**Background**

Apple growers with trained rows on hilly ground still pick into bags from ladders, which is slow, tiring and bruises fruit. They need a self-propelled, self-levelling harvesting platform that carries pickers along the row and brings their fruit into a standard bin. The buyer is a medium-sized farm or contractor. This is a mid-priced machine, so cost matters, but not above safety or fruit quality.

**Goals**

- Serve six pickers: two on foot and four riding, each rider up to 120 kg with kit.
- Pick trees 3.5 m high, taking a picker's reach as 2.1 m above the feet.
- Let riders stand as far out as 1.4 m from the machine's middle, yet pass a 2.2 m gap.
- Let walking pickers put fruit down over an edge no higher than 1.2 m.
- Take fruit up to 85 mm across. No free fall over 150 mm, and none on to bare metal.
- Fill a bin evenly, then set it on the ground without a second vehicle.
- Keep the floors level on side slopes up to 9° and row gradients up to 5°.
- Travel at 3.5 km/h, and turn within a 4.5 m outer radius.

**Constraints**

- Bin: 1200 x 1200 x 770 mm outside, 630 mm deep inside, with fork pockets; 400 kg full.
- Empty mass no more than 2600 kg, for trailer transport.
- Guard rails at least 1.0 m high, with mid rail and toe boards.
- Gaps between moving standing places must keep the 120 mm that ISO 13854 asks for an arm.
- Outdoor use in dust, rain and mud; no outside power.
- 60 machines a year, from a farm-machine builder that works mainly in welded steel. Tooling money covers a few small moulds at most, and its mill can't take a whole frame.

# The design

**What the slope and the riders ask**

I start with the worst load. Two riders stand on the same side, fully out, with no bin aboard. With 600 mm of travel their floors centre 1.39 m from the middle, so they tip the machine with 2 x 1.18 kN x 1.39 m = 3.3 kNm. The decks' own weight adds a little over 1 kNm.

For levelling I could carry the working platform on a second frame above the chassis, but that raises everything, and I want the lowest floor near 0.7 m. Instead the chassis rocks on its rear axle, and the front axle swings freely on a lengthwise pin. Two upright 50/30 rams stand 300 mm either side of the rear pin. At 160 bar one pushes 31.4 kN while the other pulls 20.1 kN, which gives about 15 kNm. Their 110 mm stroke covers ±10°.

The front must steer and also lift. A 1300 mm track like the rear's, turned about one column, would sweep a radius of 860 mm and strike the body, which starts 520 mm behind the column. With a 560 mm track the tyres sweep 540 mm at axle height and less higher up, so they turn ±60° in front of and below the body. With the 2450 mm wheelbase the turning centre lies 1.4 m from the middle, and the raised front arms sweep about 3.9 m.

The column is a bought 90/80 suspension cylinder whose barrel turns in two bronze bushes. It can push 102 kN against some 13 kN of front load; bending sets its size, not lifting. Peak drive at the front tyres is 2 x 1010 Nm / 0.325 m = 6.2 kN. With the nose fully raised the ground lies 0.88 m below the cylinder's mouth, which makes 5.5 kNm against its rating of 8 kNm. Two 40 mm guide rods carry the steering torque past the sliding rod. The steering ram gives 2.0 kNm straight ahead, but only 0.9 kNm at full lock.

**Decks that slide further than half the body**

Each deck rides on two 60 x 60 x 6 mm bars of S355. If left and right bars shared a line, each would have half the body, 506 mm, for a 600 mm stroke. I therefore stagger the two sides by one sleeve, and every sleeve runs right across. At full reach about 0.4 m of bar is still inside.

The worst bar carries a rider at the rear outer corner of a high deck. Standing 0.54 m behind the post, the rider puts 1.9 times his weight on that bar: 2.2 kN at 1.0 m from the sleeve's mouth. With the deck's weight I get 2.8 kNm, and about 150 MPa.

A PA6 bush at the sleeve's mouth and a PA6 shoe at the bar's inner end take the wear. With the lift posts' bushes these are the only pieces that I have moulded; the machine uses 20 of them, so three small moulds pay. They need draft, even walls and grooves that clear the tubes' weld seams.

The high decks rise 500 mm on one 60 x 140 mm post each, with floors from 1.33 to 1.83 m. Slide and lift rams are 40/25, held to 80 bar: 10 kN pushing, against about 1.7 kN of deck and rider. The low decks hang on drilled posts and are pinned by hand in 60 mm steps from 0.71 to 1.13 m. That saves two rams, but a deck must be empty to be reset.

**Six pairs of hands, one bin**

Each picker gets a light belt arm in 2.3 mm aluminium, swung and pitched by hand. The front arms pivot at 1515 mm. At 20° down a 1.0 m arm would leave the rim at its tip at 1.22 m, too high for a walking picker, so they are 1570 mm long and the tip's rim comes to 1.02 m. The deck arms are 1.0 m. Lockable gas springs hold the pitch and yield when overloaded.

All arms feed one ribbed belt, 400 mm wide, climbing at 18° to a head drum 2.23 m up. Dropping fruit from there into an empty bin would be a fall of over 1.2 m. I could raise the bin to the belt, but that moves 400 kg; a filler weighs under 100 kg. So a vertical belt with soft fingers takes the fruit down, and the whole filler rises 800 mm as the bin fills. Its drums are 1330 mm apart, so the conveyor's head stays between them over the whole lift. At the bottom its outlet starts about 25 mm above the bin's floor; at the top it clears the rim by 190 mm.

The 32 cm³ belt motors run in series, so each group keeps one speed, 0.2 m/s. With 30 kg of fruit the central belt needs about 90 N to climb and 120 N for friction; 210 N x 0.053 m = 11 Nm, and its share of the pressure gives 21 Nm.

The bin turns on four rollers, driven through a 5:1 chain with up to 200 Nm. Bringing 400 kg (96 kg·m²) to 5 rpm in a second takes 50 Nm plus roller drag.

To unload, a straight lift won't do: the fenders reach 330 mm behind the bin's front edge. Two lift arms and two stays carry the table back and down with one 63/32 ram. The bin ends leaning 16°, its rear edge 13 mm above the ground; then the latches are drawn and the machine drives out from under it. The ram gives at least 37 kN x 0.11 m = 4.1 kNm. I estimate that 2.9 kNm is needed, still to be tested.

**Power, hoses and stopping**

Loaded, the machine weighs about 3.2 t. A 5° climb takes 2.7 kN, and soft ground at a tenth of the weight 3.1 kN; four wheels at 770 Nm give 9.5 kN. An 18 kW diesel drives a travel pump and a 160 bar gear pump. Axles, pumps, valves, rams and belts are bought, as 60 machines a year justify none of my own.

Hoses to the front axle hang in a loop long enough for full lock, then pass a guide that steers with the fork. Each arm's hoses rise beside its swivel with slack. Seven stop buttons open two loops to a safety relay, which drops every valve coil; the brakes close and the holding valves keep the decks up. Switches let a deck lift, sink or slide in only while the arms beside it are parked, save for trims of 10 mm a press.

**Making it with a saw, a laser and a small mill**

Rails, posts and sleeves are sawn S355 tube; panels are laser-cut and folded S235. This asks for straight cuts, open bends and holes that locate pieces for welding. The nose is welded separately, so that it fits on the mill, where the steering head's seats are finished after the heat has moved them. Threads and reamed holes are masked before powder coating. Deck floors are punched and embossed 3 mm aluminium.

The order is chassis, power pack, running gear, deck carriages, covers, turntable, conveyor, filler, decks and arms. Conveyor, filler and arms are built on their own benches. For service the walkways slide out sideways, the valves' hand overrides reach through the rear bulkhead, and sump and oil tank drain through the belly plate.

**Check against the brief**

- Six pickers: met. Riders of 120 kg: the slide bars hold them at 150 MPa, against a yield of 355 MPa; a proof load on the whole deck is to be tested. So is tipping. With two riders at the front outer corners of their decks, fully out on a 10° side slope, the empty machine's centre of gravity must lie at least 0.9 m behind the front pin; I expect 1.3 m.
- 3.5 m trees: met, 3.9 m.
- Standing 1.4 m out: met, floor edge at 1.55 m. Gap of 2.2 m: met, 1.96 m with the decks in.
- Edge for walking pickers: met on level ground, 1.02 m. Missed on a falling row with the nose fully raised, where it is about 1.22 m, and on a 9° side slope with an arm swung fully out downhill, where it is about 1.27 m. The front arms must pitch further down than 20°; how far, and whether their belts still carry fruit up, has to be worked out for both slopes at once and for the nose's full travel below. With the tip 4.48 m ahead of the rear axle, that travel alone makes the edge 1.02 m + 4.48 m x tan 5° = 1.41 m.
- 85 mm fruit: met between the ribs under the deck arms' trays, not yet shown on a rib, otherwise to be tested. The outlet brush's core leaves 96 mm. Under the trays 96 mm would do for fruit between two ribs, but the ribs take 24 mm, and fruit riding on one would have only 72 mm and rub. So the trays stand 15 mm higher than that, which square to the slope gives 14 mm: 110 mm over the belt and 86 mm over a rib. The deck arms stand higher with them, as their lips pass only about 10 mm above the trays' pads. Over a rib an 85 mm fruit has only 1 mm to spare, less than welding can hold, so trays and deck arms must go up again; how far has to be worked out.
- Free fall: met at about 125 mm of the 150 mm allowed, from a deck arm, at its worst when swung about 87° out, where its fruit just misses the tray's tongue. There the belt spans a window in its bed and gives. Trays and chute are lined with foam. The handover from the central belt to the filler's fingers, whose rows are 124 mm apart, is to be tested, and so is bruising.
- Bin: even filling, setting it down leaning, and how the fruit shifts as the machine drives away are to be tested.
- Side slope of 9°: met, 10°. Row gradient of 5°: missed. The column corrects 1.9° uphill and 2.6° downhill, since more stroke would need a taller nose. For 2450 mm x tan 5° = 214 mm each way it would need 238 mm more stroke and 134 mm more room to sink, and the conveyor's belt runs only 80 mm above it. The front axle must hang on links with a ram below the steering head instead, and the body must start further back, as the lowered nose brings it down to where the tyres sweep 540 mm. The links' strength has to be worked out.
- Speed: met, as 33.3 rpm on tyres of 325 mm radius gives 4.1 km/h against 3.5. Turning: met, 3.9 m against 4.5 with the arms raised. Steering at standstill near full lock is to be tested.
- Mass: estimated at 2330 kg, to be weighed.
- Guards: top rail at 1.1 m and toe boards, met. When a deck is out there is a gap behind the rider, so a 200 mm toe board of 1.9 mm steel is welded between the rail sockets on the inner side too. With a high deck in and raised, its board can meet the tip of a low arm that is parked less than about 12° up; the arm should yield on its swivel and gas spring, which is to be tested. The mid rail is missed there. The inner side must get one, to close off that gap; how the arms then pass it has to be worked out.
- Gap between decks: not yet shown at full reach, and still to be measured with the decks out and loaded. The 0.8 mm of side play at bush and shoe, 0.32 m apart, lets each deck's end move about 5 mm, so 124 mm over the bolt heads would shrink to some 115 mm. The high decks are therefore 15 mm shorter at the front: 139 mm less 2 x 5 mm leaves 129 mm. Whether the 9 mm to spare also cover the decks' play on their posts and their tilt as the slide bars bend must be calculated before release.
- Dust, rain and mud: to be tested.
- Tooling: three small moulds of my own. Whether the axle supplier charges for patterns, with the pin bosses and ram forks that I ask for, is open. Price: not costed. Both must be settled before release.

Two more weak spots are mine. The floors are only 315 mm deep, and there is no boarding step yet, nor a gate in the guards. Each deck must get steps and a self-closing gate that can't swing outward; where they fit, with the decks at every height and the 2.2 m gap kept, has to be worked out.

To the buyer: the model that follows doesn't yet have the changes that are still to be worked out, which are the front arms' further pitch, the higher trays and deck arms, the front axle's links with the body set back, the inner mid rails, the steps and the gates. I won't release the machine until all of them are made and it has passed the proof load, the tipping test and the other tests named above.

design.py (build123d, millimetres) builds the pieces and their assembly, and ends with product, the parts list, where each made piece names the folder of its shop programs. Part 1 of 6:

FILE: design.py
"""Self-levelling fruit harvesting platform for six pickers.

x points to the machine's left, y to its rear, z up; the origin lies on the floor under the steering column.
"""
import math
from collections import defaultdict, namedtuple
from contextlib import contextmanager

from build123d import *


# Stock: sheet and plate, the inside radius that each is bent to, and tubes as (width, height, wall)
T2, T_ARM, T3, T5, T6, T10, T13, T19, T25, T38 = 1.9, 2.28, 3.04, 4.76, 6.35, 9.53, 12.7, 19.05, 25.4, 38.1
BEND_R = {T2: 3, T_ARM: 3, T3: 4, T5: 6, T6: 8, T10: 20}
EDGE_BREAK = 0.3  # every cut edge of metal sheet and plate is brushed off by this much on both sides; drawn square
RUBBER_T, FOAM_T, TREAD_RIB = 4, 10, (24, 5, 1.5)  # length, width and height of a raised tread rib
RAIL_TUBE, POST_TUBE, SLEEVE_TUBE, BEAM_TUBE, LEG_TUBE = (60, 100, 6), (60, 60, 6), (80, 80, 5), (60, 80, 4), (40, 60, 5)
SPINE_TUBE, BEARER_TUBE, SOCKET_TUBE, UPRIGHT_TUBE, HANGER_TUBE = (60, 50, 4), (40, 50, 5), (40, 40, 2), (35, 35, 2.5), (70, 70, 3.6)
LIFT_TUBE, GUIDE_TUBE, TOP_BAR_TUBE, MAST_BAR = (60, 140, 4), (80, 160, 5), (60, 30, 3), 28
CLEAR = {3: 3.4, 4: 4.5, 5: 5.5, 6: 6.6, 8: 9, 10: 11, 12: 13.5, 16: 17.5}  # clearance holes, ISO 273
HOSE_HOLE, HOSE_SLOT, LEAD_HOLE = 60, 260, 20
SEAT_TIGHT = 0.015  # ball bearings sit in M7 seats
CROSS_PIN_D, CROSS_PIN_L, RIVET_HOLE, PROBE_D, PROBE_PITCH, PROBE_L, PROBE_GAP = 6, 55, 4.9, 12, 1, 50, 2  # spring pins, blind rivets and inductive switches

# Wheels and axles
TYRE_R, TYRE_W, LUG_H, LUGS, RIM_R, RIM_W, BEAD_GRIP = 325, 300, 22, 16, 152, 250, 3.5  # 26 x 12.00-12
WHEELBASE, FRONT_TRACK, REAR_TRACK, HUB_OFFSET = 2450, 560, 1300, 20
STUD_CIRCLE, STUDS, HUB_PILOT, DISC_T = 140, 5, 94, 6  # five-bolt farm hub
SWING_Z, AXLE_BOSS, BOSS_R, SWING = 500, 134, 48, 10  # both axles rock on a lengthwise pin
AXLE_PIN_D, AXLE_BUSH_D, AXLE_BUSH_L, AXLE_BUSH_FLANGE = 50, 56, 50, 3  # 17 MPa in the bushes at peak traction
KEEPER_SEAT, KEEPER_SLOT, KEEPER_BOLTS = 18, T6 + 0.3, [(36, -28), (36, 28)]
LEVEL_X, LEVEL_Y, LEVEL_TOP = 300, 2290, 750  # rear levelling rams
AXLE_TUBE_R, FORK_WEB_T, FORK_WEB_GAP, FORK_WEB_Z, FORK_TIP_Z = 45, 18, 70, (-62, 48), (-42, 32)  # their forks on the axle: bottom and top at the tube and at the pin

# Chassis
BODY_HALF, BODY_FRONT, BODY_REAR, BODY_TOP = 500, 520, 2070, 1275
RAIL_X, RAIL_Z, RAIL_END, POST_FOOT = 410, 600, 2700, 570
RAIL_TOP, RAIL_IN, RAIL_OUT = RAIL_Z + RAIL_TUBE[1], RAIL_X - RAIL_TUBE[0] / 2, RAIL_X + RAIL_TUBE[0] / 2
POST_X, POST_YS = BODY_HALF - 30, (BODY_FRONT + 30, BODY_REAR - 30)
SLEEVE_SEAT, SLIDE_Z, SLEEVE_L = BODY_TOP - SLEEVE_TUBE[1], BODY_TOP - SLEEVE_TUBE[1] / 2, 2 * (BODY_HALF + T6)
NOSE_Y, NOSE_KNEE, NOSE_TIP_Z, NOSE_FLOOR, WING_IN, WING_REAR = -270, -100, 1180, 1110, 260, 370
SPINE_HALF, SPINE_Z, FEELER_AT, FEELER_D, FEELER_WALL, FEELER_L = 110, 990, (-115, 1035), 30, 3, 920
COVER_Z, COVER_H, COVER_BULGE, COVER_RIB, COVER_SCREWS = 665, 442, 14, 7, (35, 420)
FENDER, FENDER_W = [(0, 0), (160, 160), (600, 160), (730, 30)], 370
FENDER_Y, FENDER_Z, TREAD_W, TREAD_SCREWS_Y = BODY_REAR + 10, 640, 180, (-50, 335)
TAB_REACH, BRIDGE_FRONT, FLOOR_SCREW_YS = 20, 150, (547.5, 960, 1435, 2040)
LEG_X, LEG_YS, PYLON_FRONT, PYLON_SCREWS = 235, (410, 1505, 1975), 1815, (80, 480)
LEG_WEB_FRONT, LEG_BOLT_ZS = 265, (85, 140)
STOP_AT, STOP_LEAD_Z = (330, 1125), 1140

# Steering column
HEAD_D, HEAD_L, HEAD_SEAT, HEAD_BORE, COLUMN_D, BUSH_D, BUSH_L, BUSH_FLANGE = 160, 290, 130, 124, 110, 150, 55, 5
HEAD_TOP = NOSE_FLOOR + T6
COLUMN_END_PLAY = 0.8  # under the steering lever; the nose's weight rests on the lower bush's flange
COLUMN_TOP, CROSSHEAD_Z, YOKE_Z = HEAD_TOP + BUSH_FLANGE + COLUMN_END_PLAY, 740, 590
CROSSHEAD_TOP, CROWN_TOP = CROSSHEAD_Z + T25, YOKE_Z + T38
NOSE_DOWN, NOSE_UP, STEER = 80, 110, 60
GUIDE_ROD_Y, GUIDE_ROD_D, GUIDE_ROD_L, PLUNGER_D, COLUMN_BORE = 110, 39.92, 290, 80, 90  # with their chrome the rods are 40 f7
GUIDE_RODS = [(0, -GUIDE_ROD_Y), (0, GUIDE_ROD_Y)]
ROD_SEAT, GUIDE_BUSH_SEAT, LEAD_IN, CROWN_BOLTS = round(GUIDE_ROD_D - 0.05, 2), 44, 1, (100, 60)  # the rods are 0.05 tight
CROSSHEAD_BOLTS, SPRING_PIN_D, SPRING_PIN_IN, NIPPLE_Z = (50, 112), 12, 20, 110
COLUMN_PORT, COLUMN_HOSE_AT, HOSE_GUIDE_YS, HOSE_GUIDE_Z = (-105, 0, 30), (-200, 120), (215, 375), 605
LEVER_R, LEVER_CIRCLE, LEVER_BORE, SPACER_D, CROSSHEAD_CIRCLE, STEER_BASE = 130, 64, 32, 90, 116, (100, 700)

# Rams, their forks and pins
Ram = namedtuple("Ram", "bore rod stroke closed pin foot", defaults=[0])  # foot: length of the cross tube; without one it has block ends
SLIDE_RAM, LIFT_RAM, FILLER_RAM = Ram(40, 25, 600, 775, 20), Ram(40, 25, 500, 675, 20), Ram(30, 20, 800, 930, 20)
STEER_RAM, LEVEL_RAM, TILT_RAM = Ram(50, 30, 250, 570, 25, 49), Ram(50, 30, 110, 370, 25, 99), Ram(63, 32, 400, 652.5, 25, 99)
EYE_W, FORK_GAP, FOOT_GAP, LUG_REACH, CLEVIS, CLEVIS_REACH = 49, 51, 101.5, 40, 60, 35
PIN_GRIP = {"Clevis pin": (20, 61), "Link pin": (20, 41), "Lug pin": (25, 71), "Pivot pin": (25, 121.5)}
GROOVE_D, GROOVE_W, PIN_END = {20: 19, 25: 23.9}, 1.3, 4  # DIN 471
ROLLER_D, ROLLER_W, ROLLER_STUD, ROLLER_REACH = 32, 14, 25, 19  # cam follower KR32
OIL_BAR, DECK_BAR, STEER_BAR, VALVE_CUBE = 160, 80, 80, 32  # main relief; port reliefs of decks and filler, and of the steering ram's piston side

# Decks; u runs outward from a carriage's inner face, v along the machine
CARRIAGE_X, BAR_V, BAR_L, STAGGER = 525, 195, 1060, SLEEVE_TUBE[0]
LOW_Y, HIGH_Y, LOW_L, HIGH_L = 685, 1780, 820, 1185
DECK_GAP = 150  # between the two decks of a side; over their bolt heads, and less their slides' play, it keeps the 120 that ISO 13854 asks for an arm
HIGH_SET_BACK = LOW_Y + (LOW_L + HIGH_L) / 2 + DECK_GAP - HIGH_Y  # a high deck's middle lies so far behind its post
DECK_IN, DECK_OUT, TRAY_IN, UPRIGHT_U, TOE_H, TOE_CORNER = 65, 425, 110, 88, 200, 80
GUARD_H, GUARD_MID, GUARD_D, GUARD_WALL, GUARD_R, GUSSET = 1100, 640, 30, 3, 75, 110
BEARER_L, LOW_BEARER_V, HIGH_BEARER_V, TRAY_SCREWS_U, TOE_BOLTS = 285, 280, 420, (170, 370), [(128, 45), (128, 170)]
LOW_FLOOR, HEIGHT_PITCH, HEIGHT_HOLES, HEIGHT_HOLE_D, HANGER_L, HANGER_PIN, PIN_PULL = 710, 60, 8, 16.5, 125, 85, 100
HIGH_FLOOR, LIFT_POST_L, LIFT_GUIDE_L, RAM_ARM_L = 1325, 1000, 360, 675
WEAR_L, WEAR_FLANGE, WEAR_PLAY, PITCH_PLAY, SEAM_W, DRAFT = 60, 4, 0.3, 0.8, 12, 0.5  # wear bushes; play a side, more where two bars must line up
WEAR_SCREWS, WEAR_HOLE, SHOE_L, SHOE_WALL, SHOE_SPIGOT, SHOE_PIN_Z = [(-52, -STAGGER / 2), (-52, STAGGER / 2)], 6.3, 25, 3.5, 40, 20
DECK_POSE = {"right low": (535, 60), "left low": (0, 0), "right high": (570, 440), "left high": (100, 40)}  # slid out, raised

# Central conveyor; s runs up the slope from the nose drum, n square to it
SLOPE, NOSE_DRUM, CONVEYOR_L, SIDE_SPLIT = 18, (-270, 1291), 3040, 1230
SIDE_H, WEB_X, FLANGE_X, NOSE_OVER, HEAD_OVER = 210, 215, 255, 100, 82
BELT_W, BELT_T, DRUM_D, DRUM_WALL, DRUM_HALF, CAP_L, SHAFT_D = 400, 3, 100, 3, 206, 25, 20
RIB_H, RIB_W, RIB_PITCH, LINER_N = 24, 30, 85, (58, 140)
UNIT_BOLTS, UNIT_END, UNIT_SIDE = 90, 56.5, 30.2  # UCFL204
NOSE_TAKE_UP, FILLER_TAKE_UP, NOSE_JACK, FILLER_JACK = (15, 30), (10, 10), 63, 85  # travel to tighten and to slacken; lugs of the tensioning screws
FUNNEL, FUNNEL_H = [(0.2, -195), (0.2, -360), (300, -360), (380, -290), (380, -195)], 60  # x, and y from the deck arms' pivots
FUNNEL_RISE, FUNNEL_FALL, FUNNEL_VEE, FUNNEL_LEG_YS = 83, 9, 5, (-330, -220)  # over the conveyor's middle; degrees rearward and inward
TONGUE_END, TONGUE_LAP, TONGUE_FINGERS, TONGUE_PITCH = -14, 60, 3, 68
TRAY_FALL, TRAY_YS, TRAY_EAR, TRAY_SCALLOP, TRAY_SCREWS = 9, (-22, 98), 36, 127, [(70, -16), (90, -16)]  # the nose tray, from the nose pad's top
NOSE_BOLT_X, NOSE_BOLT_ZS, NOSE_PAD_BOLTS, JUNCTION_AT = 236, (25, 115), [(x, z) for x in (-30, 30) for z in (60, 125)], (2450, -25)
EYE_S = 2290  # lifting eyes
COLLAR = (-100, 360, -145, 160)  # front, rear, bottom and top, from the head drum
CURTAIN_AT, GUIDE_SCREWS, MAST_SCREWS, MAST_Y, MAST_L = (20, 220), (-80, 130), (95, 140), -82, 540

# Orbital motor with a 16 mm keyed shaft, and its 06B chain
MOTOR_D, MOTOR_L, MOTOR_PILOT, MOTOR_SHAFT, MOTOR_SHAFT_L, MOTOR_EARS = 60, 110, 31.5, 16, 33, 80
MOTOR_NM, MOTOR_BAR, MOTOR_PORTS, MOTOR_FLANGE = 40, 100, 28, 8
CHAIN_PITCH, PINION_TEETH, WHEEL_TEETH, TOOTH_W, CHAIN_LINE = 9.525, 13, 65, 5.3, 15
ARM_CHAIN_C, TABLE_CHAIN_C, ARM_CHAIN_TAKE_UP, TABLE_CHAIN_TAKE_UP = 90.3, 144.3, 3, 5  # the motors sit in slots

# Picking arms; the origin lies on the swivel axis at the drive drum, x runs to the tip
LONG_ARM, SHORT_ARM, ARM_HALF, ARM_TOP, ARM_BOTTOM, ARM_NOSE = 1570, 1000, 70, 33, -62, 35
ARM_BELT_W, ARM_DRUM_D, ARM_SHAFT_D, STUD_H, STUD_D, STUD_Y, STUD_PITCH = 130, 60, 17, 16, 22, 22, 80
WALL_FROM, WALL_Z, WALL_H, TIP_BACK, TIP_REACH, RIVET_Z, TIP_RIVETS = 60, 13, 72, 110, 95, 20, (-90, -60)
TAIL_AXLE_D, TAIL_BORE, TENSION_Y = 15.875, 16, 87  # 5/8 inch bright bar
YOKE_HALF, YOKE_FLOOR, TRUNNION_D, TRUNNION_FLANGE, TRUNNION_SCREW = 73, -128, 42, 68, 28
YOKE_OUT, YOKE_UNDER = YOKE_HALF + T5, YOKE_FLOOR - T13
BRUSH_AT, LIP_AT, LIP_SLOPE, GUARD_SCREWS = (-96, 115), (-52, -8), 36, [(-66, -5), (-66, -62)]
LIP_BAR_L, LIP_L, SPOUT_L, SPOUT_LIP_L, KNOB_Z, KNOB_BOSS_D, KNOB_BOSS_L = 40, 100, 170, 245, -39, 25, 24
SPOUT_BRUSH = (-115, 122)  # along a spout and square to it
STRUT_FOOT, STRUT_HEAD, STRUT_EYE, STRUT_FORK, PITCH_RANGE = (66, -125), (438, -85), 11.5, 25, (-20, 70)
HUB_D, HUB_BORE, HUB_L, HUB_PROUD, FRICTION_T, SWIVEL_STOP_R, SWIVEL_SPAN = 70, 46, 85, 50, 3, 50, {"Front": 75, "Side": 120}
SPIGOT_D, SPINDLE_COLLAR, DISC_SPRING, DISC_SPRING_FITTED = 36, 42, (31.5, 16.3, 1.75), 1.95
HUB_TOP, SWIVEL_MIDDLE = YOKE_UNDER - FRICTION_T, {"Front": 22.5, "Side": 28}  # each front arm swings 60 degrees out to its own side
BOX_TOP = HUB_TOP - HUB_PROUD - T6
FRONT_BOX, FRONT_BOX_L, FRONT_BOX_BOLTS = (100, 100, 4), 140, [(-26, 25), (26, 65)]
SIDE_BOX, SIDE_BOX_L, SIDE_BOX_BOLTS = (80, 80, 3), 225, [(-26, 40), (26, 155)]
FRONT_ARM_X, FRONT_ARM_Z, SIDE_ARM_YS, SIDE_ARM_RISE = 140, 1515, (570, 1620), 325
ARM_POSE = {"right front": (16, -11), "left front": (4, -10), "right low": (14, 17), "left low": (60, 9), "right high": (14, 7), "left high": (45, 2)}  # swung out, pitched
PARKED, PITCH_FREE, BETWEEN_POSTS = 14, 28, 75  # a deck arm's swing: clear of the decks, clear of the conveyor, and midway through a high deck's guard
PARK_PROBE_R, PARK_PROBE_SWING, PARK_LUG_DROP = 72, 6, 38  # its switch sees the yoke's target from the stop to 15 degrees out

# Bin filler; the origin lies on its lower drum
FILLER_Y, FILLER_LOW, FILLER_RAISED = 2880, 1170, 380
FILLER_L, FILLER_FOOT, FILLER_TOP, FILLER_W, FILLER_X = 1330, -70, 1490, 150, 249
FINGER_H, FINGER_PITCH, FINGERS, CHUTE_R, CHUTE_H, CHEEK_X = 100, 125, 9, 156, 170, 223
CHUTE_FLOOR, CHUTE_TAIL, FLAP_LAP, FLAP_L, SKIRT_TOP, TOE_Z = -169, 290, 60, 110, 1200, -150
APRON_L, APRON_DROP, SHUTTER_L, SHUTTER_LOW, SHUTTER_X, SHUTTER_STUD_ZS = 578, 15, 358, 1355, 200, (296, 346)
LINING_T, WIPER_H, WIPER_LAP, WIPER_REACH, RUNNER_W, SHUTTER_HALF, SHUTTER_FLANGE, TOE_Y = 3, 35, 25, 5.2, 16, 239, 40, -138
GUIDE_PLAY, GUIDE_ADJUST = 0.2, 3  # a side; the rear guides are set to it in slots
OUTLET_BRUSH, LEVEL_SWITCH_AT, FILLER_RAM_Y, FILLER_PROBE = (245, -50), (150, -125), -65, (-15, 40)
FILLER_RAM_X, RAM_HANGER_L = FLANGE_X + T6 + 30, 550

# Turntable and bin
BIN, BIN_H, BIN_Y, BIN_TURN = 1200, 770, 3080, 27
LIFT_PIVOTS, STAY_PIVOTS, LOWERING = ((2785, 225), (2795, 660)), ((2635, 365), (2590, 775)), 107  # y, z on the chassis and on the cradle
TILT_BASE, TILT_EYE, TILT_RAM_X, LIFT_TIE_Z = (2020, RAIL_Z - T10 - LUG_REACH), (2665, 450), 190, 460
LINK_GAP, LINK_BUSH_D, LUG_SPACER_AT, CRADLE_PROBE = T19 + 2, 23, (2690, 265), (2622, 480)
TABLE_FRONT, TABLE_REAR, TABLE_LIP, TONGUE_HALF, TABLE_PROBE_X = 400, 540, 90, 150, 200
LATCH_AT, LATCH_HOLE, LATCH_SCREWS, LATCH_THROW = (88, 58), 16.5, 64, 40
TABLE_BEARER_YS, ROLLER_X, WHEEL_SCREW_CIRCLE, TABLE_DECK = (-225, 180), 180, 130, 790
TABLE_Z = TABLE_DECK + MOTOR_SHAFT_L + 2
BIN_Z = TABLE_Z + T10

# Power pack and electrics
ENGINE_Y, ENGINE_FEET, MOUNT_H, CRANK_Z, PUMP_FACE, PUMP_L = 990, (380, 280), 30, 160, 285, 190
SAE_A_PILOT, SAE_A_BOLTS = 82.55, 106.4
RADIATOR_Y, RADIATOR_FEET, COWL_L, FOOT_T, EXHAUST_AT = 640, 660, 78, 4, (-300, 1130)
TANK, TANK_Y, TANK_FEET, FILTER_X = (640, 286, 230), 1850, (696, 180), 170
FUEL_AT, FUEL_FEET, BATTERY_AT, BATTERY, STRAP_FEET = (265, 1480), 400, (-265, 1480), (175, 278, 190), 330
VALVE_Z, VALVE_SCREWS, FUSE_X, FUSE_SCREWS = 1060, 480, -360, 70
VALVES, VALVE_PITCH, OVERRIDE_Z, BIN_SWITCH_X, BRAKE_VALVE_AT, BRAKE_VALVE_FEET = 14, 38, 25, 390, (-110, 1470), 100
NECK_AT, NECK_D, FUEL_TOP, DRAIN_HOLE, TANK_DRAIN_X = (320, 1420), 52, 400, 50, -250
BOARD, BOARD_T, BOARD_HOLES, CASE, CASE_Z, CASE_SCREWS, LID_SCREWS = (230, 130), 1.6, (72, 98), (280, 180, 55), 300, 200, (264, 164)
GLAND_Z, LOWER_GLANDS, UPPER_GLANDS, CONTACTS_AT, BOARD_MIDDLE_ROW = 22, range(-100, 101, 20), (-90, -56, -28, 0, 45, 90), (71, 20), 3
PORT_Y, GLAND_Y, DRIVE_HOSE_Y, REAR_WAY_Z = BODY_REAR - 35, PYLON_FRONT + T2 + GLAND_Z, 1410, 950
DECK_LEAD_YS, DECK_LEAD_Z, PYLON_LEAD_Z = (340, 1230, 300), 1140, 135  # for the low decks, the high decks and the console
RELAY_AT, RELAY_SCREWS, SWITCH_SCREWS, INCLINOMETER_Z = (70, 380), 100, 50, 470
CONSOLE, CONSOLE_AT, CONSOLE_SCREWS, JOYSTICK_AT, DRIVER = (200, 110, 110), (225, 745), (150, 70), (-60, 70), "left low"  # u and height on that deck's front rail

STEEL, TUBE_STEEL, ALUMINIUM, RUBBER = "mild steel S235", "structural steel S355", "aluminium 5052-H32", "rubber EPDM"
TEAL, RED, GREY, BLACK = "#3f9a90 paint", "#f0421c paint", "#d0d2d4 paint", "#1c1c1e paint"
ZINC, BRIGHT, BLACK_RUBBER = "zinc steel", "aluminium", "black rubber"
SUB = Mode.SUBTRACT
X, Y, Z = Vector(1, 0, 0), Vector(0, 1, 0), Vector(0, 0, 1)
SIDES = (-1, 1)


def turn(point, angle):
    """A plane point turned about the origin."""
    c, s = math.cos(math.radians(angle)), math.sin(math.radians(angle))
    return point[0] * c - point[1] * s, point[0] * s + point[1] * c


def on_circle(d, count, start=0):
    return [turn((d / 2, 0), start + 360 * k / count) for k in range(count)]


def corners(across, along):
    return [(a * across / 2, b * along / 2) for a in SIDES for b in SIDES]


def conveyor_z(y, n=0):
    """Height at y of the line that lies n above the conveyor's middle."""
    return NOSE_DRUM[1] + (y - NOSE_DRUM[0]) * RISE + n / RUN


def conveyor_s(y, n):
    """Distance up the slope at which that line passes y."""
    return (y - NOSE_DRUM[0]) / RUN + n * RISE


def section_x(k):
    return (k - (VALVES - 1) / 2) * VALVE_PITCH


def strut_length(pitch):
    return math.dist(STRUT_FOOT, turn(STRUT_HEAD, pitch))


RISE, RUN = math.tan(math.radians(SLOPE)), math.cos(math.radians(SLOPE))
HEAD_DRUM = (NOSE_DRUM[0] + CONVEYOR_L * RUN, NOSE_DRUM[1] + CONVEYOR_L * RUN * RISE)
CONVEYOR_FRONT, CONVEYOR_REAR = NOSE_DRUM[0] - NOSE_OVER, HEAD_DRUM[0] + HEAD_OVER
CONVEYOR = Pos(0, *NOSE_DRUM) * Rot(SLOPE, 0, 0)


# ---------------------------------------------------------------- features that the pieces share

PIECES = {}


def listed(**entry):
    def enter(make):
        folder = make.__name__.removeprefix("make_")
        PIECES[folder.replace("_", " ").capitalize()] = entry if "bought" in entry else {"folder": folder, **entry}
        return make
    return enter


def made(material, finish, **more):
    return listed(material=material, finish=finish, **more)


def bought(name, finish, material, grams, **more):
    return listed(bought=name, finish=finish, material=material, grams=grams, **more)


def thread(d, start, way, length, male=False, pitch=None):
    pitch = pitch or {3: 0.5, 4: 0.7, 5: 0.8, 6: 1, 8: 1.25, 10: 1.5, 12: 1.75, 16: 2}[d]
    return {"male": male, "d": d, "pitch": pitch, "from": list(start), "to": list(Vector(start) + way * length)}


def outline(points, plane=Plane.XY):
    """A sketch through the points (x, y) or (x, y, corner radius)."""
    with BuildSketch(plane) as sketch:
        plain = [p[:2] for p in points]
        area = sum(a[0] * b[1] - a[1] * b[0] for a, b in zip(plain, plain[1:] + plain[:1]))
        Polygon(*(plain if area > 0 else plain[::-1]), align=None)
        for x, y, radius in (p for p in points if len(p) == 3):
            fillet(sketch.vertices().sort_by_distance((x, y, 0))[0], radius)
    return sketch.sketch


def mirrored(half):
    """The whole of an outline that is symmetric about its upright axis."""
    return half + [(-p[0], *p[1:]) for p in reversed(half) if p[0]]


def plate(points, t, plane=Plane.XY, mode=Mode.ADD):
    extrude(outline(points, plane), amount=t, dir=plane.z_dir, mode=mode)


def block(x0, x1, y0, y1, z0, z1, r=0, mode=Mode.ADD):
    plate([(x, y, r) if r else (x, y) for x, y in ((x0, y0), (x1, y0), (x1, y1), (x0, y1))], z1 - z0, Plane.XY.offset(z0), mode)


def rod(d, start, way, length, mode=Mode.ADD):
    with Locations(Plane(origin=start, z_dir=way)):
        Cylinder(d / 2, length, align=(Align.CENTER, Align.CENTER, Align.MIN), mode=mode)


def holes(d, points, plane=Plane.XY, reach=4000):
    """Round holes square to the plane, as far as reach to both sides."""
    with BuildSketch(plane) as sketch:
        with Locations(*points):
            Circle(d / 2)
    extrude(sketch.sketch, amount=reach, both=True, mode=SUB)


def slots(length, width, angle, points, plane=Plane.XY, reach=4000):
    with BuildSketch(plane) as sketch:
        with Locations(*points):
            SlotOverall(length, width, rotation=angle)
    extrude(sketch.sketch, amount=reach, both=True, mode=SUB)


def vents(length, width, angle, points, plane=Plane.XY):
    """Slots with pointed ends."""
    with BuildSketch(plane) as sketch:
        with Locations(*points):
            Polygon(*mirrored([(0, -length / 2), (width / 2, width - length / 2), (width / 2, length / 2 - width), (0, length / 2)]), rotation=angle - 90)
    extrude(sketch.sketch, amount=4000, both=True, mode=SUB)


def tread_ribs(xs, ys, t, plane=Plane.XY):
    length, width, high = TREAD_RIB
    with BuildPart(mode=Mode.PRIVATE) as rib:
        with BuildSketch():
            Rectangle(length + 2 * high, width + 2 * high)
        extrude(amount=high, taper=45)
    for z, mode in ((t, Mode.ADD), (0, SUB)):
        with Locations(*[plane.location * Pos(x, y, z) * Rot(0, 0, 45 + 90 * ((i + k) % 2)) for i, x in enumerate(xs) for k, y in enumerate(ys)]):
            add(rib.part, mode=mode)


def motor_slots(x, y, take_up, plane=Plane.XY, neck=0):
    """A motor's pilot and the bolts of its ears, which stand clear of the chain, slide toward -y to tension it; a square neck needs longer slots."""
    middle = y + 0.5 - take_up / 2
    slots(MOTOR_PILOT + 0.3 + take_up, MOTOR_PILOT + 0.3, 90, [(x, middle)], plane)
    slots(CLEAR[6] + take_up + neck, CLEAR[6], 90, [(x + s * MOTOR_EARS / 2, middle) for s in SIDES], plane)


def seats(d, points, t):
    """Bored holes through a plate, with a lead-in at the top."""
    holes(d, points)
    with Locations(*[(x, y, t - LEAD_IN / 2) for x, y in points]):
        Cone(d / 2, d / 2 + LEAD_IN, LEAD_IN, mode=SUB)


def tapped(threads):
    for hole in threads:
        start, end = Vector(hole["from"]), Vector(hole["to"])
        rod(hole["d"], start, end - start, (end - start).length, SUB)


def turned(profile, mode=Mode.ADD):
    """A profile (radius, z) revolved about z."""
    revolve(outline(profile, Plane.XZ), Axis.Z, mode=mode)


def box_tube(size, length):
    """Hollow section along z; its corners have twice the wall as radius."""
    w, h, wall = size
    with BuildSketch() as section:
        RectangleRounded(w, h, 2 * wall)
        RectangleRounded(w - 2 * wall, h - 2 * wall, wall, mode=SUB)
    extrude(section.sketch, amount=length)


def round_tube(d, wall, length):
    rod(d, (0, 0, 0), Z, length)
    holes(d - 2 * wall, [(0, 0)])


def folded(path, t, plane, start, end, radius=None):
    """Sheet that is folded along a path; its thickness lies to the left of the path."""
    r = radius or BEND_R[t]
    ways = [(Vector(b) - Vector(a)).normalized() for a, b in zip(path, path[1:])]
    near, far = [], []
    for point, before, after in zip(path, ways[:1] + ways, ways + ways[-1:]):
        other = Vector(point) + Z.cross(before + after) * (t / (1 + before.dot(after)))
        bend = before.cross(after).Z
        near.append((*point, r + t * (bend > 0)) if abs(bend) > 1e-6 else point)
        far.append((other.X, other.Y, r + t * (bend < 0)) if abs(bend) > 1e-6 else (other.X, other.Y))
    plate(near + far[::-1], end - start, plane.offset(start))


def flange(a, b, up, t, height, relief=0):
    """A square flange on the edge a-b of a sheet's underside; the sheet lies to the left, seen from up."""
    a, b = Vector(a), Vector(b)
    along, r = (b - a).normalized(), BEND_R[t]
    with BuildSketch(Plane(origin=b - along * relief, x_dir=along.cross(up), z_dir=-along)) as section:
        with BuildLine():
            RadiusArc((0, 0), (r + t, r + t), -r - t)
            Polyline((r + t, r + t), (r + t, height), (r, height), (r, r + t))
            RadiusArc((r, r + t), (0, t), r)
            Line((0, t), (0, 0))
        make_face()
    extrude(section.sketch, amount=(b - a).length - 2 * relief, dir=-along)


def belt_loop(length, drum_d, t, width):
    with BuildSketch(Plane.XZ) as section:
        with Locations((length / 2, 0)):
            SlotCenterToCenter(length, drum_d + 2 * t)
            SlotCenterToCenter(length, drum_d, mode=SUB)
    extrude(section.sketch, amount=width / 2, both=True)


def round_belt(length, drum_d, pitch):
    """Evenly spaced places on such a belt's inner face, each with z pointing outward."""
    r = drum_d / 2
    half = length + math.pi * r
    count = round(half / pitch)
    upper = [Pos(min(s, length), 0, 0) * Rot(0, math.degrees(max(s - length, 0) / r), 0) * Pos(0, 0, r) for s in ((k + 0.4) * half / count for k in range(count))]
    return upper + [Pos(length, 0, 0) * Rot(0, 180, 0) * place for place in upper]


# ---------------------------------------------------------------- chassis

@made(TUBE_STEEL, TEAL)
def make_main_rail():
    with BuildPart() as rail:
        box_tube(RAIL_TUBE, RAIL_END - BODY_FRONT)
    return rail.part


@made(TUBE_STEEL, TEAL)
def make_cross_member():
    with BuildPart() as member:
        box_tube(RAIL_TUBE, 2 * RAIL_IN)
    return member.part


@made(TUBE_STEEL, TEAL)
def make_corner_post():
    with BuildPart() as post:
        box_tube(POST_TUBE, SLEEVE_SEAT - POST_FOOT)
        holes(6, [(0, COVER_Z + z - POST_FOOT) for z in COVER_SCREWS], Plane.YZ.offset(30), 10)
    return post.part


@made(TUBE_STEEL, TEAL)
def make_sill():
    with BuildPart() as sill:
        box_tube(POST_TUBE, BODY_REAR - BODY_FRONT - 2 * POST_TUBE[1])
    return sill.part


@made(TUBE_STEEL, TEAL)
def make_nose_member():
    with BuildPart() as member:
        box_tube(RAIL_TUBE, 2 * RAIL_OUT)  # backs the nose spine
    return member.part


@made(TUBE_STEEL, TEAL)
def make_steering_member():
    with BuildPart() as member:
        box_tube(BEAM_TUBE, 2 * BODY_HALF)  # anchors the steering ram
    return member.part


@made(TUBE_STEEL, TEAL)
def make_slide_sleeve():
    """Runs through both top beams; its slide bar rides on a bush and a shoe, and touches it nowhere."""
    with BuildPart() as sleeve:
        box_tube(SLEEVE_TUBE, SLEEVE_L)
    return sleeve.part


@made(STEEL, TEAL)
def make_top_beam():
    """Side of the nose and top edge of the body, notched for the slide sleeves and their rams."""
    top = BODY_TOP - NOSE_FLOOR
    with BuildPart() as beam:
        plate([(NOSE_Y - T6, 0), (BODY_FRONT - 150, 0), (BODY_FRONT - 10, -135), (BODY_FRONT + 6, -135), (BODY_FRONT + 6, 0), (BODY_REAR, 0),
               (BODY_REAR, top), (NOSE_KNEE, top, 60), (NOSE_Y - T6, NOSE_TIP_Z - NOSE_FLOOR)], T6, Plane.YZ)
        for y in (LOW_Y - STAGGER / 2, HIGH_Y - STAGGER / 2):
            for v in (-BAR_V, 0, BAR_V):
                block(0, T6, y + v - STAGGER - 0.25, y + v + STAGGER + 0.25, SLEEVE_SEAT - NOSE_FLOOR, top, mode=SUB)
        holes(LEAD_HOLE, [(y, DECK_LEAD_Z - NOSE_FLOOR) for y in DECK_LEAD_YS], Plane.YZ)
        holes(6, sorted({(y + s * BAR_V + across, SLIDE_Z + up - NOSE_FLOOR) for _, y in slide_lines() for s in SIDES for up, across in WEAR_SCREWS}), Plane.YZ)  # for either side's bushes
    return beam.part


@made(STEEL, TEAL)
def make_belly_plate():
    """Floor of the engine bay"""
    with BuildPart() as belly:
        block(-RAIL_X, RAIL_X, 0, BODY_REAR - BODY_FRONT, -T10, 0)
        bay = Plane(origin=(0, -BODY_FRONT, 0))
        holes(10, [(x, ENGINE_Y + y) for x, y in corners(*ENGINE_FEET)], bay)
        holes(8, [(x, TANK_Y + y) for x, y in corners(*TANK_FEET)] + [(s * RADIATOR_FEET / 2, RADIATOR_Y) for s in SIDES], bay)
        holes(8, [(x, y + s * feet / 2) for (x, y), feet in ((FUEL_AT, FUEL_FEET), (BATTERY_AT, STRAP_FEET)) for s in SIDES], bay)
        holes(8, [(BRAKE_VALVE_AT[0], BRAKE_VALVE_AT[1] + s * BRAKE_VALVE_FEET / 2) for s in SIDES], bay)
        holes(HOSE_HOLE, [EXHAUST_AT], bay)
        holes(DRAIN_HOLE, [(0, ENGINE_Y), (TANK_DRAIN_X, TANK_Y)], bay)  # under the drain plugs of sump and oil tank
        slots(HOSE_SLOT, HOSE_HOLE, 90, [(0, DRIVE_HOSE_Y)], bay)
    return belly.part


@made(STEEL, TEAL)
def make_front_bulkhead():
    with BuildPart() as wall:
        block(-BODY_HALF, BODY_HALF, -T5, 0, 20, NOSE_FLOOR - RAIL_Z)
        for side in SIDES:  # radiator grille
            vents(115, 14, 90 - side * 25, [(side * x, z) for x in range(60, 400, 30) for z in (190, 300)], Plane.XZ)
    return wall.part


@made(STEEL, TEAL)
def make_rear_bulkhead():
    z = VALVE_Z - RAIL_TOP
    with BuildPart() as wall:
        block(-BODY_HALF, BODY_HALF, 0, T6, 0, BODY_TOP - RAIL_TOP)
        holes(CLEAR[8], [(s * VALVE_SCREWS / 2, z) for s in SIDES], Plane.XZ)
        holes(CLEAR[5], [(FUSE_X, z + s * FUSE_SCREWS / 2) for s in SIDES] + [(BIN_SWITCH_X + s * SWITCH_SCREWS / 2, z) for s in SIDES], Plane.XZ)
        holes(44, [(FUSE_X, z)], Plane.XZ)  # the battery isolator and the valves' overrides are worked from outside
        holes(16, [(section_x(k), z + OVERRIDE_Z) for k in range(VALVES)], Plane.XZ)
        slots(HOSE_SLOT, HOSE_HOLE, 0, [(0, REAR_WAY_Z - RAIL_TOP)], Plane.XZ)  # hoses to the axle and turntable
        vents(150, 14, 90, [(x, 115) for x in range(-390, 391, 30)], Plane.XZ)  # the radiator's air leaves here
    return wall.part


@made(STEEL, TEAL)
def make_nose_floor():
    with BuildPart() as floor:
        block(-BODY_HALF, BODY_HALF, NOSE_Y, BODY_FRONT, 0, T6)
        holes(HEAD_D + 0.3, [(0, 0)])
        holes(36, [(LEVER_R, 0)])  # reaches the circlip under the steering lever
        holes(HOSE_HOLE, [COLUMN_HOSE_AT])
    return floor.part


@made(STEEL, TEAL)
def make_nose_spine():
    high = NOSE_FLOOR - SPINE_Z
    with BuildPart() as spine:
        folded([(-SPINE_HALF, high), (-SPINE_HALF, 0), (SPINE_HALF, 0), (SPINE_HALF, high)], T6, Plane.XZ, T5 - BODY_FRONT, -NOSE_Y)
        holes(HEAD_D + 0.3, [(0, 0)])
        holes(FEELER_D + 0.3, [(FEELER_AT[0], FEELER_AT[1] - SPINE_Z)], Plane.YZ)
    return spine.part


@made(STEEL, TEAL)
def make_nose_face():
    with BuildPart() as face:
        plate(mirrored([(SPINE_HALF + 20, -5), (BODY_HALF, NOSE_FLOOR - SPINE_Z - 5), (BODY_HALF, NOSE_TIP_Z - SPINE_Z - 5)]), T6, Plane.XZ)
        for side in SIDES:  # ways for the steering ram and the arms' hoses
            block(side * 120 - 70, side * 120 + 70, -T6, 0, HEAD_TOP + 6 - SPINE_Z, NOSE_TIP_Z - SPINE_Z, mode=SUB)
        holes(LEAD_HOLE, [(STOP_AT[0], STOP_LEAD_Z - SPINE_Z)], Plane.XZ)
        holes(4, [(STOP_AT[0] + s * 20, STOP_AT[1] - SPINE_Z + s * 27) for s in SIDES], Plane.XZ)
    return face.part


NOSE_PROFILE = [(WING_REAR, 0), (NOSE_KNEE, 0), (NOSE_Y, NOSE_TIP_Z - BODY_TOP)]


@made(STEEL, TEAL)
def make_nose_wing():
    half = (BODY_HALF - WING_IN) / 2
    with BuildPart() as wing:
        folded(NOSE_PROFILE, T3, Plane.YZ, -half, half)
        holes(CLEAR[6], [(0, y) for y in TREAD_SCREWS_Y])
    return wing.part


@made(STEEL, TEAL)
def make_nose_bridge():
    """Covers the steering ram between the wings"""
    with BuildPart() as bridge:
        block(-WING_IN, WING_IN, BRIDGE_FRONT, WING_REAR, -T3, 0)
    return bridge.part


@made(STEEL, TEAL)
def make_screw_tab():
    """Gives a tread plate's screw its thread"""
    with BuildPart() as tab:
        block(-TAB_REACH, TAB_REACH, -15, 15, -T10, 0, 3)
        holes(6, [(0, 0)])
    return tab.part


@made(ALUMINIUM, BRIGHT)
def make_nose_tread():
    off, xs = (BODY_HALF - WING_IN - TREAD_W) / 2, range(-60, 61, 40)
    slope = math.degrees(math.atan2(BODY_TOP - NOSE_TIP_Z, NOSE_KNEE - NOSE_Y))
    with BuildPart() as tread:
        folded(NOSE_PROFILE[::-1], T3, Plane.YZ, -TREAD_W / 2, TREAD_W / 2)
        holes(CLEAR[6], [(s * off, y) for s in SIDES for y in TREAD_SCREWS_Y])
        tread_ribs(xs, range(-18, 310, 40), T3)
        tread_ribs(xs, range(-165, -40, 40), T3, Plane(Pos(0, NOSE_KNEE, 0) * Rot(slope, 0, 0)))
    return tread.part


def walkway_half():
    """One half of the tread plate over the engine bay, which slides out sideways."""
    edge, notch, xs = BODY_HALF + T6, LEG_X + 26, range(310, 431, 60)
    ways = [(notch, LEG_YS[1] - 36, LEG_YS[1] + 36), (150, GLAND_Y - 13, GLAND_Y + 13), (280, LEG_YS[2] - 36, PORT_Y + 17)]  # legs, harness and hoses
    plate([(0.5, LEG_YS[0] + 36), (notch, LEG_YS[0] + 36), (notch, WING_REAR + 1), (edge, WING_REAR + 1), (edge, BODY_REAR + T6), (0.5, BODY_REAR + T6)], T5)
    for x, front, rear in ways:
        block(0, x, front, rear, 0, T5, mode=SUB)
    holes(CLEAR[6], [(BODY_HALF - TAB_REACH, y) for y in FLOOR_SCREW_YS])
    tread_ribs(xs, range(430, NECK_AT[1] - 60, 60), T5)
    tread_ribs(xs, range(NECK_AT[1] + 90, BODY_REAR - 50, 60), T5)


@made(ALUMINIUM, BRIGHT)
def make_walkway():
    with BuildPart() as walkway:
        walkway_half()
        holes(NECK_D + 4, [NECK_AT])  # the fuel tank is filled from above
    return walkway.part


@made(ALUMINIUM, BRIGHT)
def make_right_walkway():
    with BuildPart() as walkway:
        walkway_half()
        mirror(about=Plane.YZ, mode=Mode.REPLACE)
    return walkway.part


def side_cover():
    """Engine cover with a raised upper band and a low rib under it; x points outward."""
    half = (BODY_REAR - BODY_FRONT) / 2 - 10
    folded([(0, COVER_H), (0, 395), (COVER_BULGE, 370), (COVER_BULGE, 210), (0, 185), (0, 140), (COVER_RIB, 115), (COVER_RIB, 85), (0, 60), (0, 0)], T2, Plane.XZ, -half, half)
    holes(CLEAR[6], [(s * (POST_YS[1] - POST_YS[0]) / 2, z) for s in SIDES for z in COVER_SCREWS], Plane.YZ)


@made(STEEL, TEAL)
def make_right_cover():
    with BuildPart() as cover:
        side_cover()
    return cover.part


@made(STEEL, TEAL)
def make_left_cover():
    with BuildPart() as cover:
        side_cover()
        vents(160, 16, 45, [(y, 290) for y in range(-560, 0, 50)], Plane.YZ)
    return cover.part


@made(STEEL, TEAL)
def make_fender():
    with BuildPart() as fender:
        folded(FENDER, T5, Plane.YZ, -FENDER_W / 2, FENDER_W / 2)
    return fender.part


@made(STEEL, TEAL)
def make_fender_wall():
    with BuildPart() as wall:
        plate([FENDER[0], (*FENDER[1], 7), (*FENDER[2], 7), FENDER[3], (FENDER[3][0] - 30, 0)], T3, Plane.YZ.offset(-T3 / 2))
    return wall.part


HANGER_GAP, HANGER_TOP = AXLE_BOSS + 2 * AXLE_BUSH_FLANGE + 1, RAIL_TOP - 15 - T6
HANGER_OUT = HANGER_GAP / 2 + T19


def pivot_plate(half):
    """A plate for an axle's pin, bored in line after welding; x points up."""
    plate([(z, across, *radius) for across, z, *radius in mirrored(half)], T19)
    seats(AXLE_PIN_D, [(0, 0)], T19)
    holes(8, KEEPER_BOLTS)


@made(TUBE_STEEL, TEAL)
def make_axle_hanger():
    """One of two plates that carry the rear axle's pin"""
    with BuildPart() as hanger:
        pivot_plate([(50, -55, 30), (120, 65, 30), (RAIL_IN, RAIL_Z - SWING_Z + 10), (RAIL_IN, HANGER_TOP - SWING_Z)])
    return hanger.part


@made(STEEL, TEAL)
def make_hanger_cap():
    """Closes the two axle hangers to a channel"""
    with BuildPart() as cap:
        block(-RAIL_IN, RAIL_IN, -HANGER_OUT, HANGER_OUT, 0, T6)
    return cap.part


@made(STEEL, TEAL)
def make_hanger_rib():
    """Braces the two axle hangers against each other"""
    with BuildPart() as rib:
        block(-T10 / 2, T10 / 2, -HANGER_GAP / 2, HANGER_GAP / 2, -100, 0)
    return rib.part


@made(STEEL, TEAL)
def make_ram_bridge():
    """One of two plates that carry the upper pins of the levelling rams"""
    low, high = RAIL_Z - LEVEL_TOP + 10, RAIL_TOP - LEVEL_TOP
    with BuildPart() as bridge:
        plate(mirrored([(RAIL_IN, low), (RAIL_IN, high), (LEVEL_X + 35, 38, 25), (LEVEL_X - 35, 38, 25), (LEVEL_X - 110, high, 30)]), T10, Plane.XZ.offset(-T10 / 2))
        holes(25, [(s * LEVEL_X, 0) for s in SIDES], Plane.XZ)
    return bridge.part


@made(STEEL, TEAL)
def make_ram_lug():
    with BuildPart() as lug:
        plate([(-LUG_REACH, -22), (-10, -34, 10), (34, -34, 28), (34, 34, 28), (-10, 34, 10), (-LUG_REACH, 22)], T10, Plane.XY.offset(-T10 / 2))
        holes(25, [(0, 0)])
    return lug.part


@made(STEEL, TEAL)
def make_roller_lug():
    with BuildPart() as lug:
        plate([(-ROLLER_REACH, -16), (14, -16, 8), (14, 16, 8), (-ROLLER_REACH, 16)], T13, Plane.XY.offset(-T13))
        holes(12, [(0, 0)])
    return lug.part


def leg(y):
    """A conveyor leg, mitred to the slope."""
    high = conveyor_z(y, -SIDE_H / 2 - T10) - BODY_TOP
    box_tube(LEG_TUBE, high + 20)
    split(bisect_by=Plane(Pos(0, 0, high) * Rot(SLOPE, 0, 0)), keep=Keep.BOTTOM)


@made(TUBE_STEEL, TEAL)
def make_front_leg():
    with BuildPart() as post:
        leg(LEG_YS[0])
    return post.part


@made(TUBE_STEEL, TEAL)
def make_middle_leg():
    with BuildPart() as post:
        leg(LEG_YS[1])
        holes(10, [(0, z) for z in LEG_BOLT_ZS], Plane.YZ)  # for accessories
    return post.part


@made(TUBE_STEEL, TEAL)
def make_rear_leg():
    with BuildPart() as post:
        leg(LEG_YS[2])
        holes(5, [(0, z) for z in PYLON_SCREWS], Plane.YZ)
        holes(5, [(0, z + 30) for z in PYLON_SCREWS], Plane.XZ.offset(-30), 10)
    return post.part


@made(STEEL, TEAL)
def make_leg_web():
    """Braces a front leg to the nose bridge."""
    ends = LEG_WEB_FRONT, LEG_YS[0] - LEG_TUBE[1] / 2
    top = [(y, conveyor_z(y, -SIDE_H / 2 - T10 - 1) - BODY_TOP) for y in ends]
    with BuildPart() as web:
        plate([(y, 0) for y in ends] + top[::-1], T5, Plane.YZ.offset(-T5 / 2))
    return web.part


@made(STEEL, TEAL)
def make_leg_pad():
    with BuildPart() as pad:
        block(-20, 20, -32, 32, 0, T10, 5)
        holes(8, [(0, 0)])
    return pad.part


@made(STEEL, TEAL)
def make_pylon():
    """Cabinet round the rear legs, which holds the controller."""
    deep, half = LEG_YS[2] + 30 - PYLON_FRONT, FLANGE_X + T2
    high = conveyor_z(PYLON_FRONT, -SIDE_H / 2) - BODY_TOP - 3
    with BuildPart() as pylon:
        folded([(-half, deep), (-half, 0), (half, 0), (half, deep)], T2, Plane.XY, T5 + 1, high + deep)
        plate([(0, high), (10, high), (deep, high + (deep - 10) * RISE), (deep, high + deep), (0, high + deep)], 2 * half, Plane.YZ.offset(-half), SUB)
        holes(CLEAR[5], [(deep - 30, z) for z in PYLON_SCREWS], Plane.YZ)
        holes(CLEAR[5], [(s * CASE_SCREWS / 2, CASE_Z) for s in SIDES] + [(0, INCLINOMETER_Z + s * SWITCH_SCREWS / 2) for s in SIDES], Plane.XZ)
        holes(CLEAR[5], [(RELAY_AT[0], RELAY_AT[1] + s * RELAY_SCREWS / 2) for s in SIDES], Plane.YZ.offset(-half), 10)
        holes(LEAD_HOLE, [(RELAY_AT[0], PYLON_LEAD_Z)], Plane.YZ)
    return pylon.part


@made(STEEL, TEAL)
def make_pylon_door():
    with BuildPart() as door:
        block(-FLANGE_X, FLANGE_X, 0, T2, T5 + 1, conveyor_z(LEG_YS[2], -SIDE_H / 2) - BODY_TOP - 10)
        holes(CLEAR[5], [(s * LEG_X, z + 30) for s in SIDES for z in PYLON_SCREWS], Plane.XZ)
    return door.part


@made("stainless steel 304", "stainless steel")
def make_feeler_bar():
    """Takes the row feelers, which are not fitted."""
    with BuildPart() as bar:
        round_tube(FEELER_D, FEELER_WALL, FEELER_L)
    return bar.part


# ---------------------------------------------------------------- steering column

HEAD_PROFILE = [(HEAD_SEAT / 2 + 1, 0), (HEAD_D / 2, 0), (HEAD_D / 2, HEAD_L), (HEAD_SEAT / 2 + 1, HEAD_L), (HEAD_SEAT / 2, HEAD_L - 1), (HEAD_SEAT / 2, HEAD_L - BUSH_L - 1),
                (HEAD_BORE / 2, HEAD_L - BUSH_L - 1), (HEAD_BORE / 2, BUSH_L + 1), (HEAD_SEAT / 2, BUSH_L + 1), (HEAD_SEAT / 2, 1)]


@made(TUBE_STEEL, TEAL)
def make_steering_head():
    with BuildPart() as head:
        turned(HEAD_PROFILE)
        rod(6, (0, 0, NIPPLE_Z), X, HEAD_D, SUB)  # grease reaches both bushes
    return head.part


@made("phosphor bronze", "bronze")
def make_column_bush():
    bore, seat, top = COLUMN_D / 2 + 0.05, HEAD_SEAT / 2 + 0.045, BUSH_FLANGE + BUSH_L  # 0.09 tight, which closes the bore to size
    with BuildPart() as bush:
        turned([(bore + 1, 0), (BUSH_D / 2, 0), (BUSH_D / 2, BUSH_FLANGE), (seat, BUSH_FLANGE), (seat, top - 1), (seat - 1, top), (bore + 1, top), (bore, top - 1), (bore, 1)])
    return bush.part


@made(TUBE_STEEL, BLACK)
def make_steering_lever():
    with BuildPart() as lever:
        plate([(-70, -85, 65), (LEVER_R + 32, -28, 26), (LEVER_R + 32, 28, 26), (-70, 85, 65)], T10)
        holes(25, [(LEVER_R, 0)])
        holes(CLEAR[12], on_circle(LEVER_CIRCLE, 4, 45))
        holes(SPRING_PIN_D, on_circle(LEVER_CIRCLE, 4))
        holes(LEVER_BORE, [(0, 0)])
    return lever.part


@made(STEEL, ZINC)
def make_lever_spacer():
    bore, r = LEVER_BORE / 2, SPACER_D / 2
    with BuildPart() as spacer:
        turned([(bore, 0), (r - 1, 0), (r, 1), (r, FORK_GAP - 1), (r - 1, FORK_GAP), (bore, FORK_GAP)])
        holes(CLEAR[12], on_circle(LEVER_CIRCLE, 4, 45))
        holes(SPRING_PIN_D, on_circle(LEVER_CIRCLE, 4))
    return spacer.part

@made(TUBE_STEEL, BLACK)
def make_crosshead():
    with BuildPart() as head:
        plate(mirrored([(35, -GUIDE_ROD_Y - 42, 25), (80, -55, 20), (80, 55, 20), (35, GUIDE_ROD_Y + 42, 25)]), T25)
        slots(200, PLUNGER_D + 4, 0, [(100 - PLUNGER_D / 2 - 2, 0)])  # it goes over the rod from the side
        seats(GUIDE_BUSH_SEAT, GUIDE_RODS, T25)
        holes(CLEAR[12], corners(*CROSSHEAD_BOLTS))
        holes(SPRING_PIN_D, on_circle(CROSSHEAD_CIRCLE, 2, 90))
    return head.part


@made(TUBE_STEEL, BLACK)
def make_fork_crown():
    with BuildPart() as crown:
        plate(mirrored([(35, -GUIDE_ROD_Y - 45, 25), (95, -75, 20), (95, 75, 20), (35, GUIDE_ROD_Y + 45, 25)]), T38)
        seats(ROD_SEAT, GUIDE_RODS, T38)
        holes(CLEAR[16], corners(*CROWN_BOLTS))
    return crown.part


SWING_TOE = (90, -20)  # corner of a fork cheek, on which the front axle's pads stop


@made(TUBE_STEEL, BLACK)
def make_fork_cheek():
    with BuildPart() as cheek:
        pivot_plate([(34, -55, 25), (60, SWING_TOE[1] + 7), SWING_TOE, (SWING_TOE[0], 30), (60, YOKE_Z - SWING_Z)])
    return cheek.part


KEEPER_Z, AXLE_PIN_GROUND = HANGER_OUT + T6 / 2, AXLE_PIN_D - 0.04


@made("alloy steel 42CrMo4", "steel")
def make_axle_pin():
    """Hardened and ground; a keeper plate in its slot holds it against turning and creeping out"""
    r, start, end = AXLE_PIN_GROUND / 2, -HANGER_OUT - 3, HANGER_OUT + 16
    with BuildPart() as part:
        turned([(0, start), (r - LEAD_IN, start), (r, start + LEAD_IN), (r, end - LEAD_IN), (r - LEAD_IN, end), (0, end)])
        block(KEEPER_SEAT, r, -r, r, KEEPER_Z - KEEPER_SLOT / 2, KEEPER_Z + KEEPER_SLOT / 2, mode=SUB)
    return part.part


@made(STEEL, ZINC)
def make_keeper_plate():
    with BuildPart() as keeper:
        block(KEEPER_SEAT + 0.2, 52, -42, 42, 0, T6, 3)
        holes(CLEAR[8], KEEPER_BOLTS)
    return keeper.part


@made(STEEL, BLACK)
def make_hose_guide():
    """Steers with the fork, and holds the front axle's hoses behind the tyres"""
    root, end = GUIDE_ROD_Y + 45, HOSE_GUIDE_YS[1] + 48
    with BuildPart() as guide:
        plate(mirrored([(24, root), (48, root + 30, 20), (48, end, 40)]), T10)
        holes(HOSE_HOLE, [(0, y) for y in HOSE_GUIDE_YS])
    return guide.part


@made("alloy steel 42CrMo4", "chrome")
def make_guide_rod():
    """One of two that carry the steering torque from the crosshead to the fork."""
    r, top = GUIDE_ROD_D / 2, GUIDE_ROD_L
    with BuildPart() as guide:
        turned([(0, 0), (r - LEAD_IN, 0), (r, LEAD_IN), (r, top - LEAD_IN), (r - LEAD_IN, top), (0, top)])
    return guide.part


def pin(name):
    """A headed pin with a circlip groove; its shank runs up from z = 0."""
    d, grip = PIN_GRIP[name]
    r, root, end = d / 2 - 0.04, GROOVE_D[d] / 2, grip + PIN_END
    turned([(0, -4), (r + 2.5, -4), (r + 3, -3.5), (r + 3, 0), (r, 0), (r, grip), (root, grip), (root, grip + GROOVE_W), (r, grip + GROOVE_W), (r, end - 1), (r - 1, end), (0, end)])


@made("alloy steel 42CrMo4", ZINC)
def make_clevis_pin():
    with BuildPart() as part:
        pin("Clevis pin")
    return part.part


@made("alloy steel 42CrMo4", ZINC)
def make_link_pin():
    with BuildPart() as part:
        pin("Link pin")
    return part.part


@made("alloy steel 42CrMo4", ZINC)
def make_lug_pin():
    with BuildPart() as part:
        pin("Lug pin")
    return part.part


@made("alloy steel 42CrMo4", ZINC)
def make_pivot_pin():
    with BuildPart() as part:
        pin("Pivot pin")
    return part.part


# ---------------------------------------------------------------- decks

def clevis_channel(start, end):
    """Channel along y for a ram's eye, open toward +x, with the pin along z."""
    half, mouth = CLEVIS / 2, CLEVIS - CLEVIS_REACH
    folded([(mouth, half), (-CLEVIS_REACH, half), (-CLEVIS_REACH, -half), (mouth, -half)], T5, Plane.XZ, -end, -start)
    holes(20, [(0, 0)])


@made(STEEL, RED)
def make_clevis():
    with BuildPart() as clevis:
        clevis_channel(-CLEVIS / 2, CLEVIS / 2)
    return clevis.part


@made(STEEL, TEAL)
def make_ram_anchor():
    with BuildPart() as anchor:
        clevis_channel(-CLEVIS / 2, BAR_V - 1.5 * STAGGER)
    return anchor.part


@made(STEEL, RED)
def make_carriage_beam():
    with BuildPart() as beam:
        clevis_channel(30 - BAR_V, BAR_V - 30)
    return beam.part


@made(TUBE_STEEL, RED)
def make_slide_bar():
    with BuildPart() as bar:
        box_tube(POST_TUBE, BAR_L)
        holes(CROSS_PIN_D, [(0, SHOE_PIN_Z)], Plane.YZ)
    return bar.part


def drafted(half_x, half_y, radius, start, end, seam=False, mode=Mode.ADD):
    """A moulded block that narrows from start to end; a groove in each side may clear a tube's weld seam."""
    with BuildSketch(Plane(origin=Z * start, x_dir=X, z_dir=Z * (end - start))) as section:
        RectangleRounded(2 * half_x, 2 * half_y, radius)
        if seam:
            with Locations((0, -half_y), (0, half_y)):
                Rectangle(SEAM_W, 2, mode=SUB)
    extrude(section.sketch, amount=abs(end - start), taper=DRAFT, mode=mode)


def tube_bore(tube, play, side_play):
    """Half sizes and corner radius of what fills a tube but for its play."""
    return tube[0] / 2 - tube[2] - play, tube[1] / 2 - tube[2] - side_play, tube[2] + 5 - play


def wear_bush(outer, inner, tab):
    """A flanged liner for a tube's mouth, which lies at z = 0; under load its drafted wall lies flat on the tube's"""
    x, y = outer[0] / 2 - 0.5, outer[1] / 2 - 0.5
    half = [(x, y, 8), (-x, y, 8)] + [(-x - 6, y + 10, 6), (-x - tab, y + 10, 6)] * bool(tab)
    extrude(outline(half + [(u, -v, r) for u, v, r in reversed(half)], Plane(origin=Z * WEAR_FLANGE, x_dir=X, z_dir=-Z)), amount=WEAR_FLANGE, taper=DRAFT)
    drafted(*tube_bore(outer, WEAR_PLAY, WEAR_PLAY), 0, -WEAR_L, seam=True)
    mouth = (WEAR_L + WEAR_FLANGE) * math.tan(math.radians(DRAFT))
    drafted(inner[0] / 2 + WEAR_PLAY + mouth, inner[1] / 2 + PITCH_PLAY + mouth, 6, WEAR_FLANGE, -WEAR_L - 1, mode=SUB)


@made("PA6", "black plastic")
def make_slide_bush():
    with BuildPart() as bush:
        wear_bush(SLEEVE_TUBE, POST_TUBE, 23)
        holes(CLEAR[6], WEAR_SCREWS)
    return bush.part


@made("PA6", "black plastic")
def make_slide_shoe(drilled=True):
    """Plugs a slide bar's inner end and rides in the sleeve"""
    with BuildPart() as shoe:
        for tube, side_play, floor, end in ((SLEEVE_TUBE, PITCH_PLAY, -SHOE_WALL, -SHOE_L), (POST_TUBE, WEAR_PLAY, 0, SHOE_SPIGOT)):
            drafted(*tube_bore(tube, WEAR_PLAY, side_play), 0, end, seam=True)
            drafted(*tube_bore(tube, WEAR_PLAY + SHOE_WALL, side_play + SHOE_WALL), floor, 2 * end, mode=SUB)
        if drilled:
            holes(WEAR_HOLE, [(0, SHOE_PIN_Z)], Plane.XZ)
    return shoe.part


@made("PA6", "black plastic")
def make_lift_bush(drilled=True):
    with BuildPart() as bush:
        wear_bush(GUIDE_TUBE, LIFT_TUBE, 0)
        if drilled:
            holes(WEAR_HOLE, [(0, -WEAR_L / 2)], Plane.YZ)  # for the tip of the screw that keeps it in
    return bush.part


@made(TUBE_STEEL, RED)
def make_drop_post():
    with BuildPart() as post:
        box_tube(POST_TUBE, SLIDE_Z - 30 - LOW_FLOOR + SPINE_TUBE[1])
        holes(HEIGHT_HOLE_D, [(0, HANGER_PIN + k * HEIGHT_PITCH) for k in range(HEIGHT_HOLES)], Plane.XZ)
    return post.part


@made(STEEL, RED)
def make_post_plug():
    half = POST_TUBE[0] / 2 - POST_TUBE[2] - 0.15
    with BuildPart() as plug:
        block(-half, half, -half, half, 0, T13, 7)
        holes(10, [(0, 0)])
    return plug.part
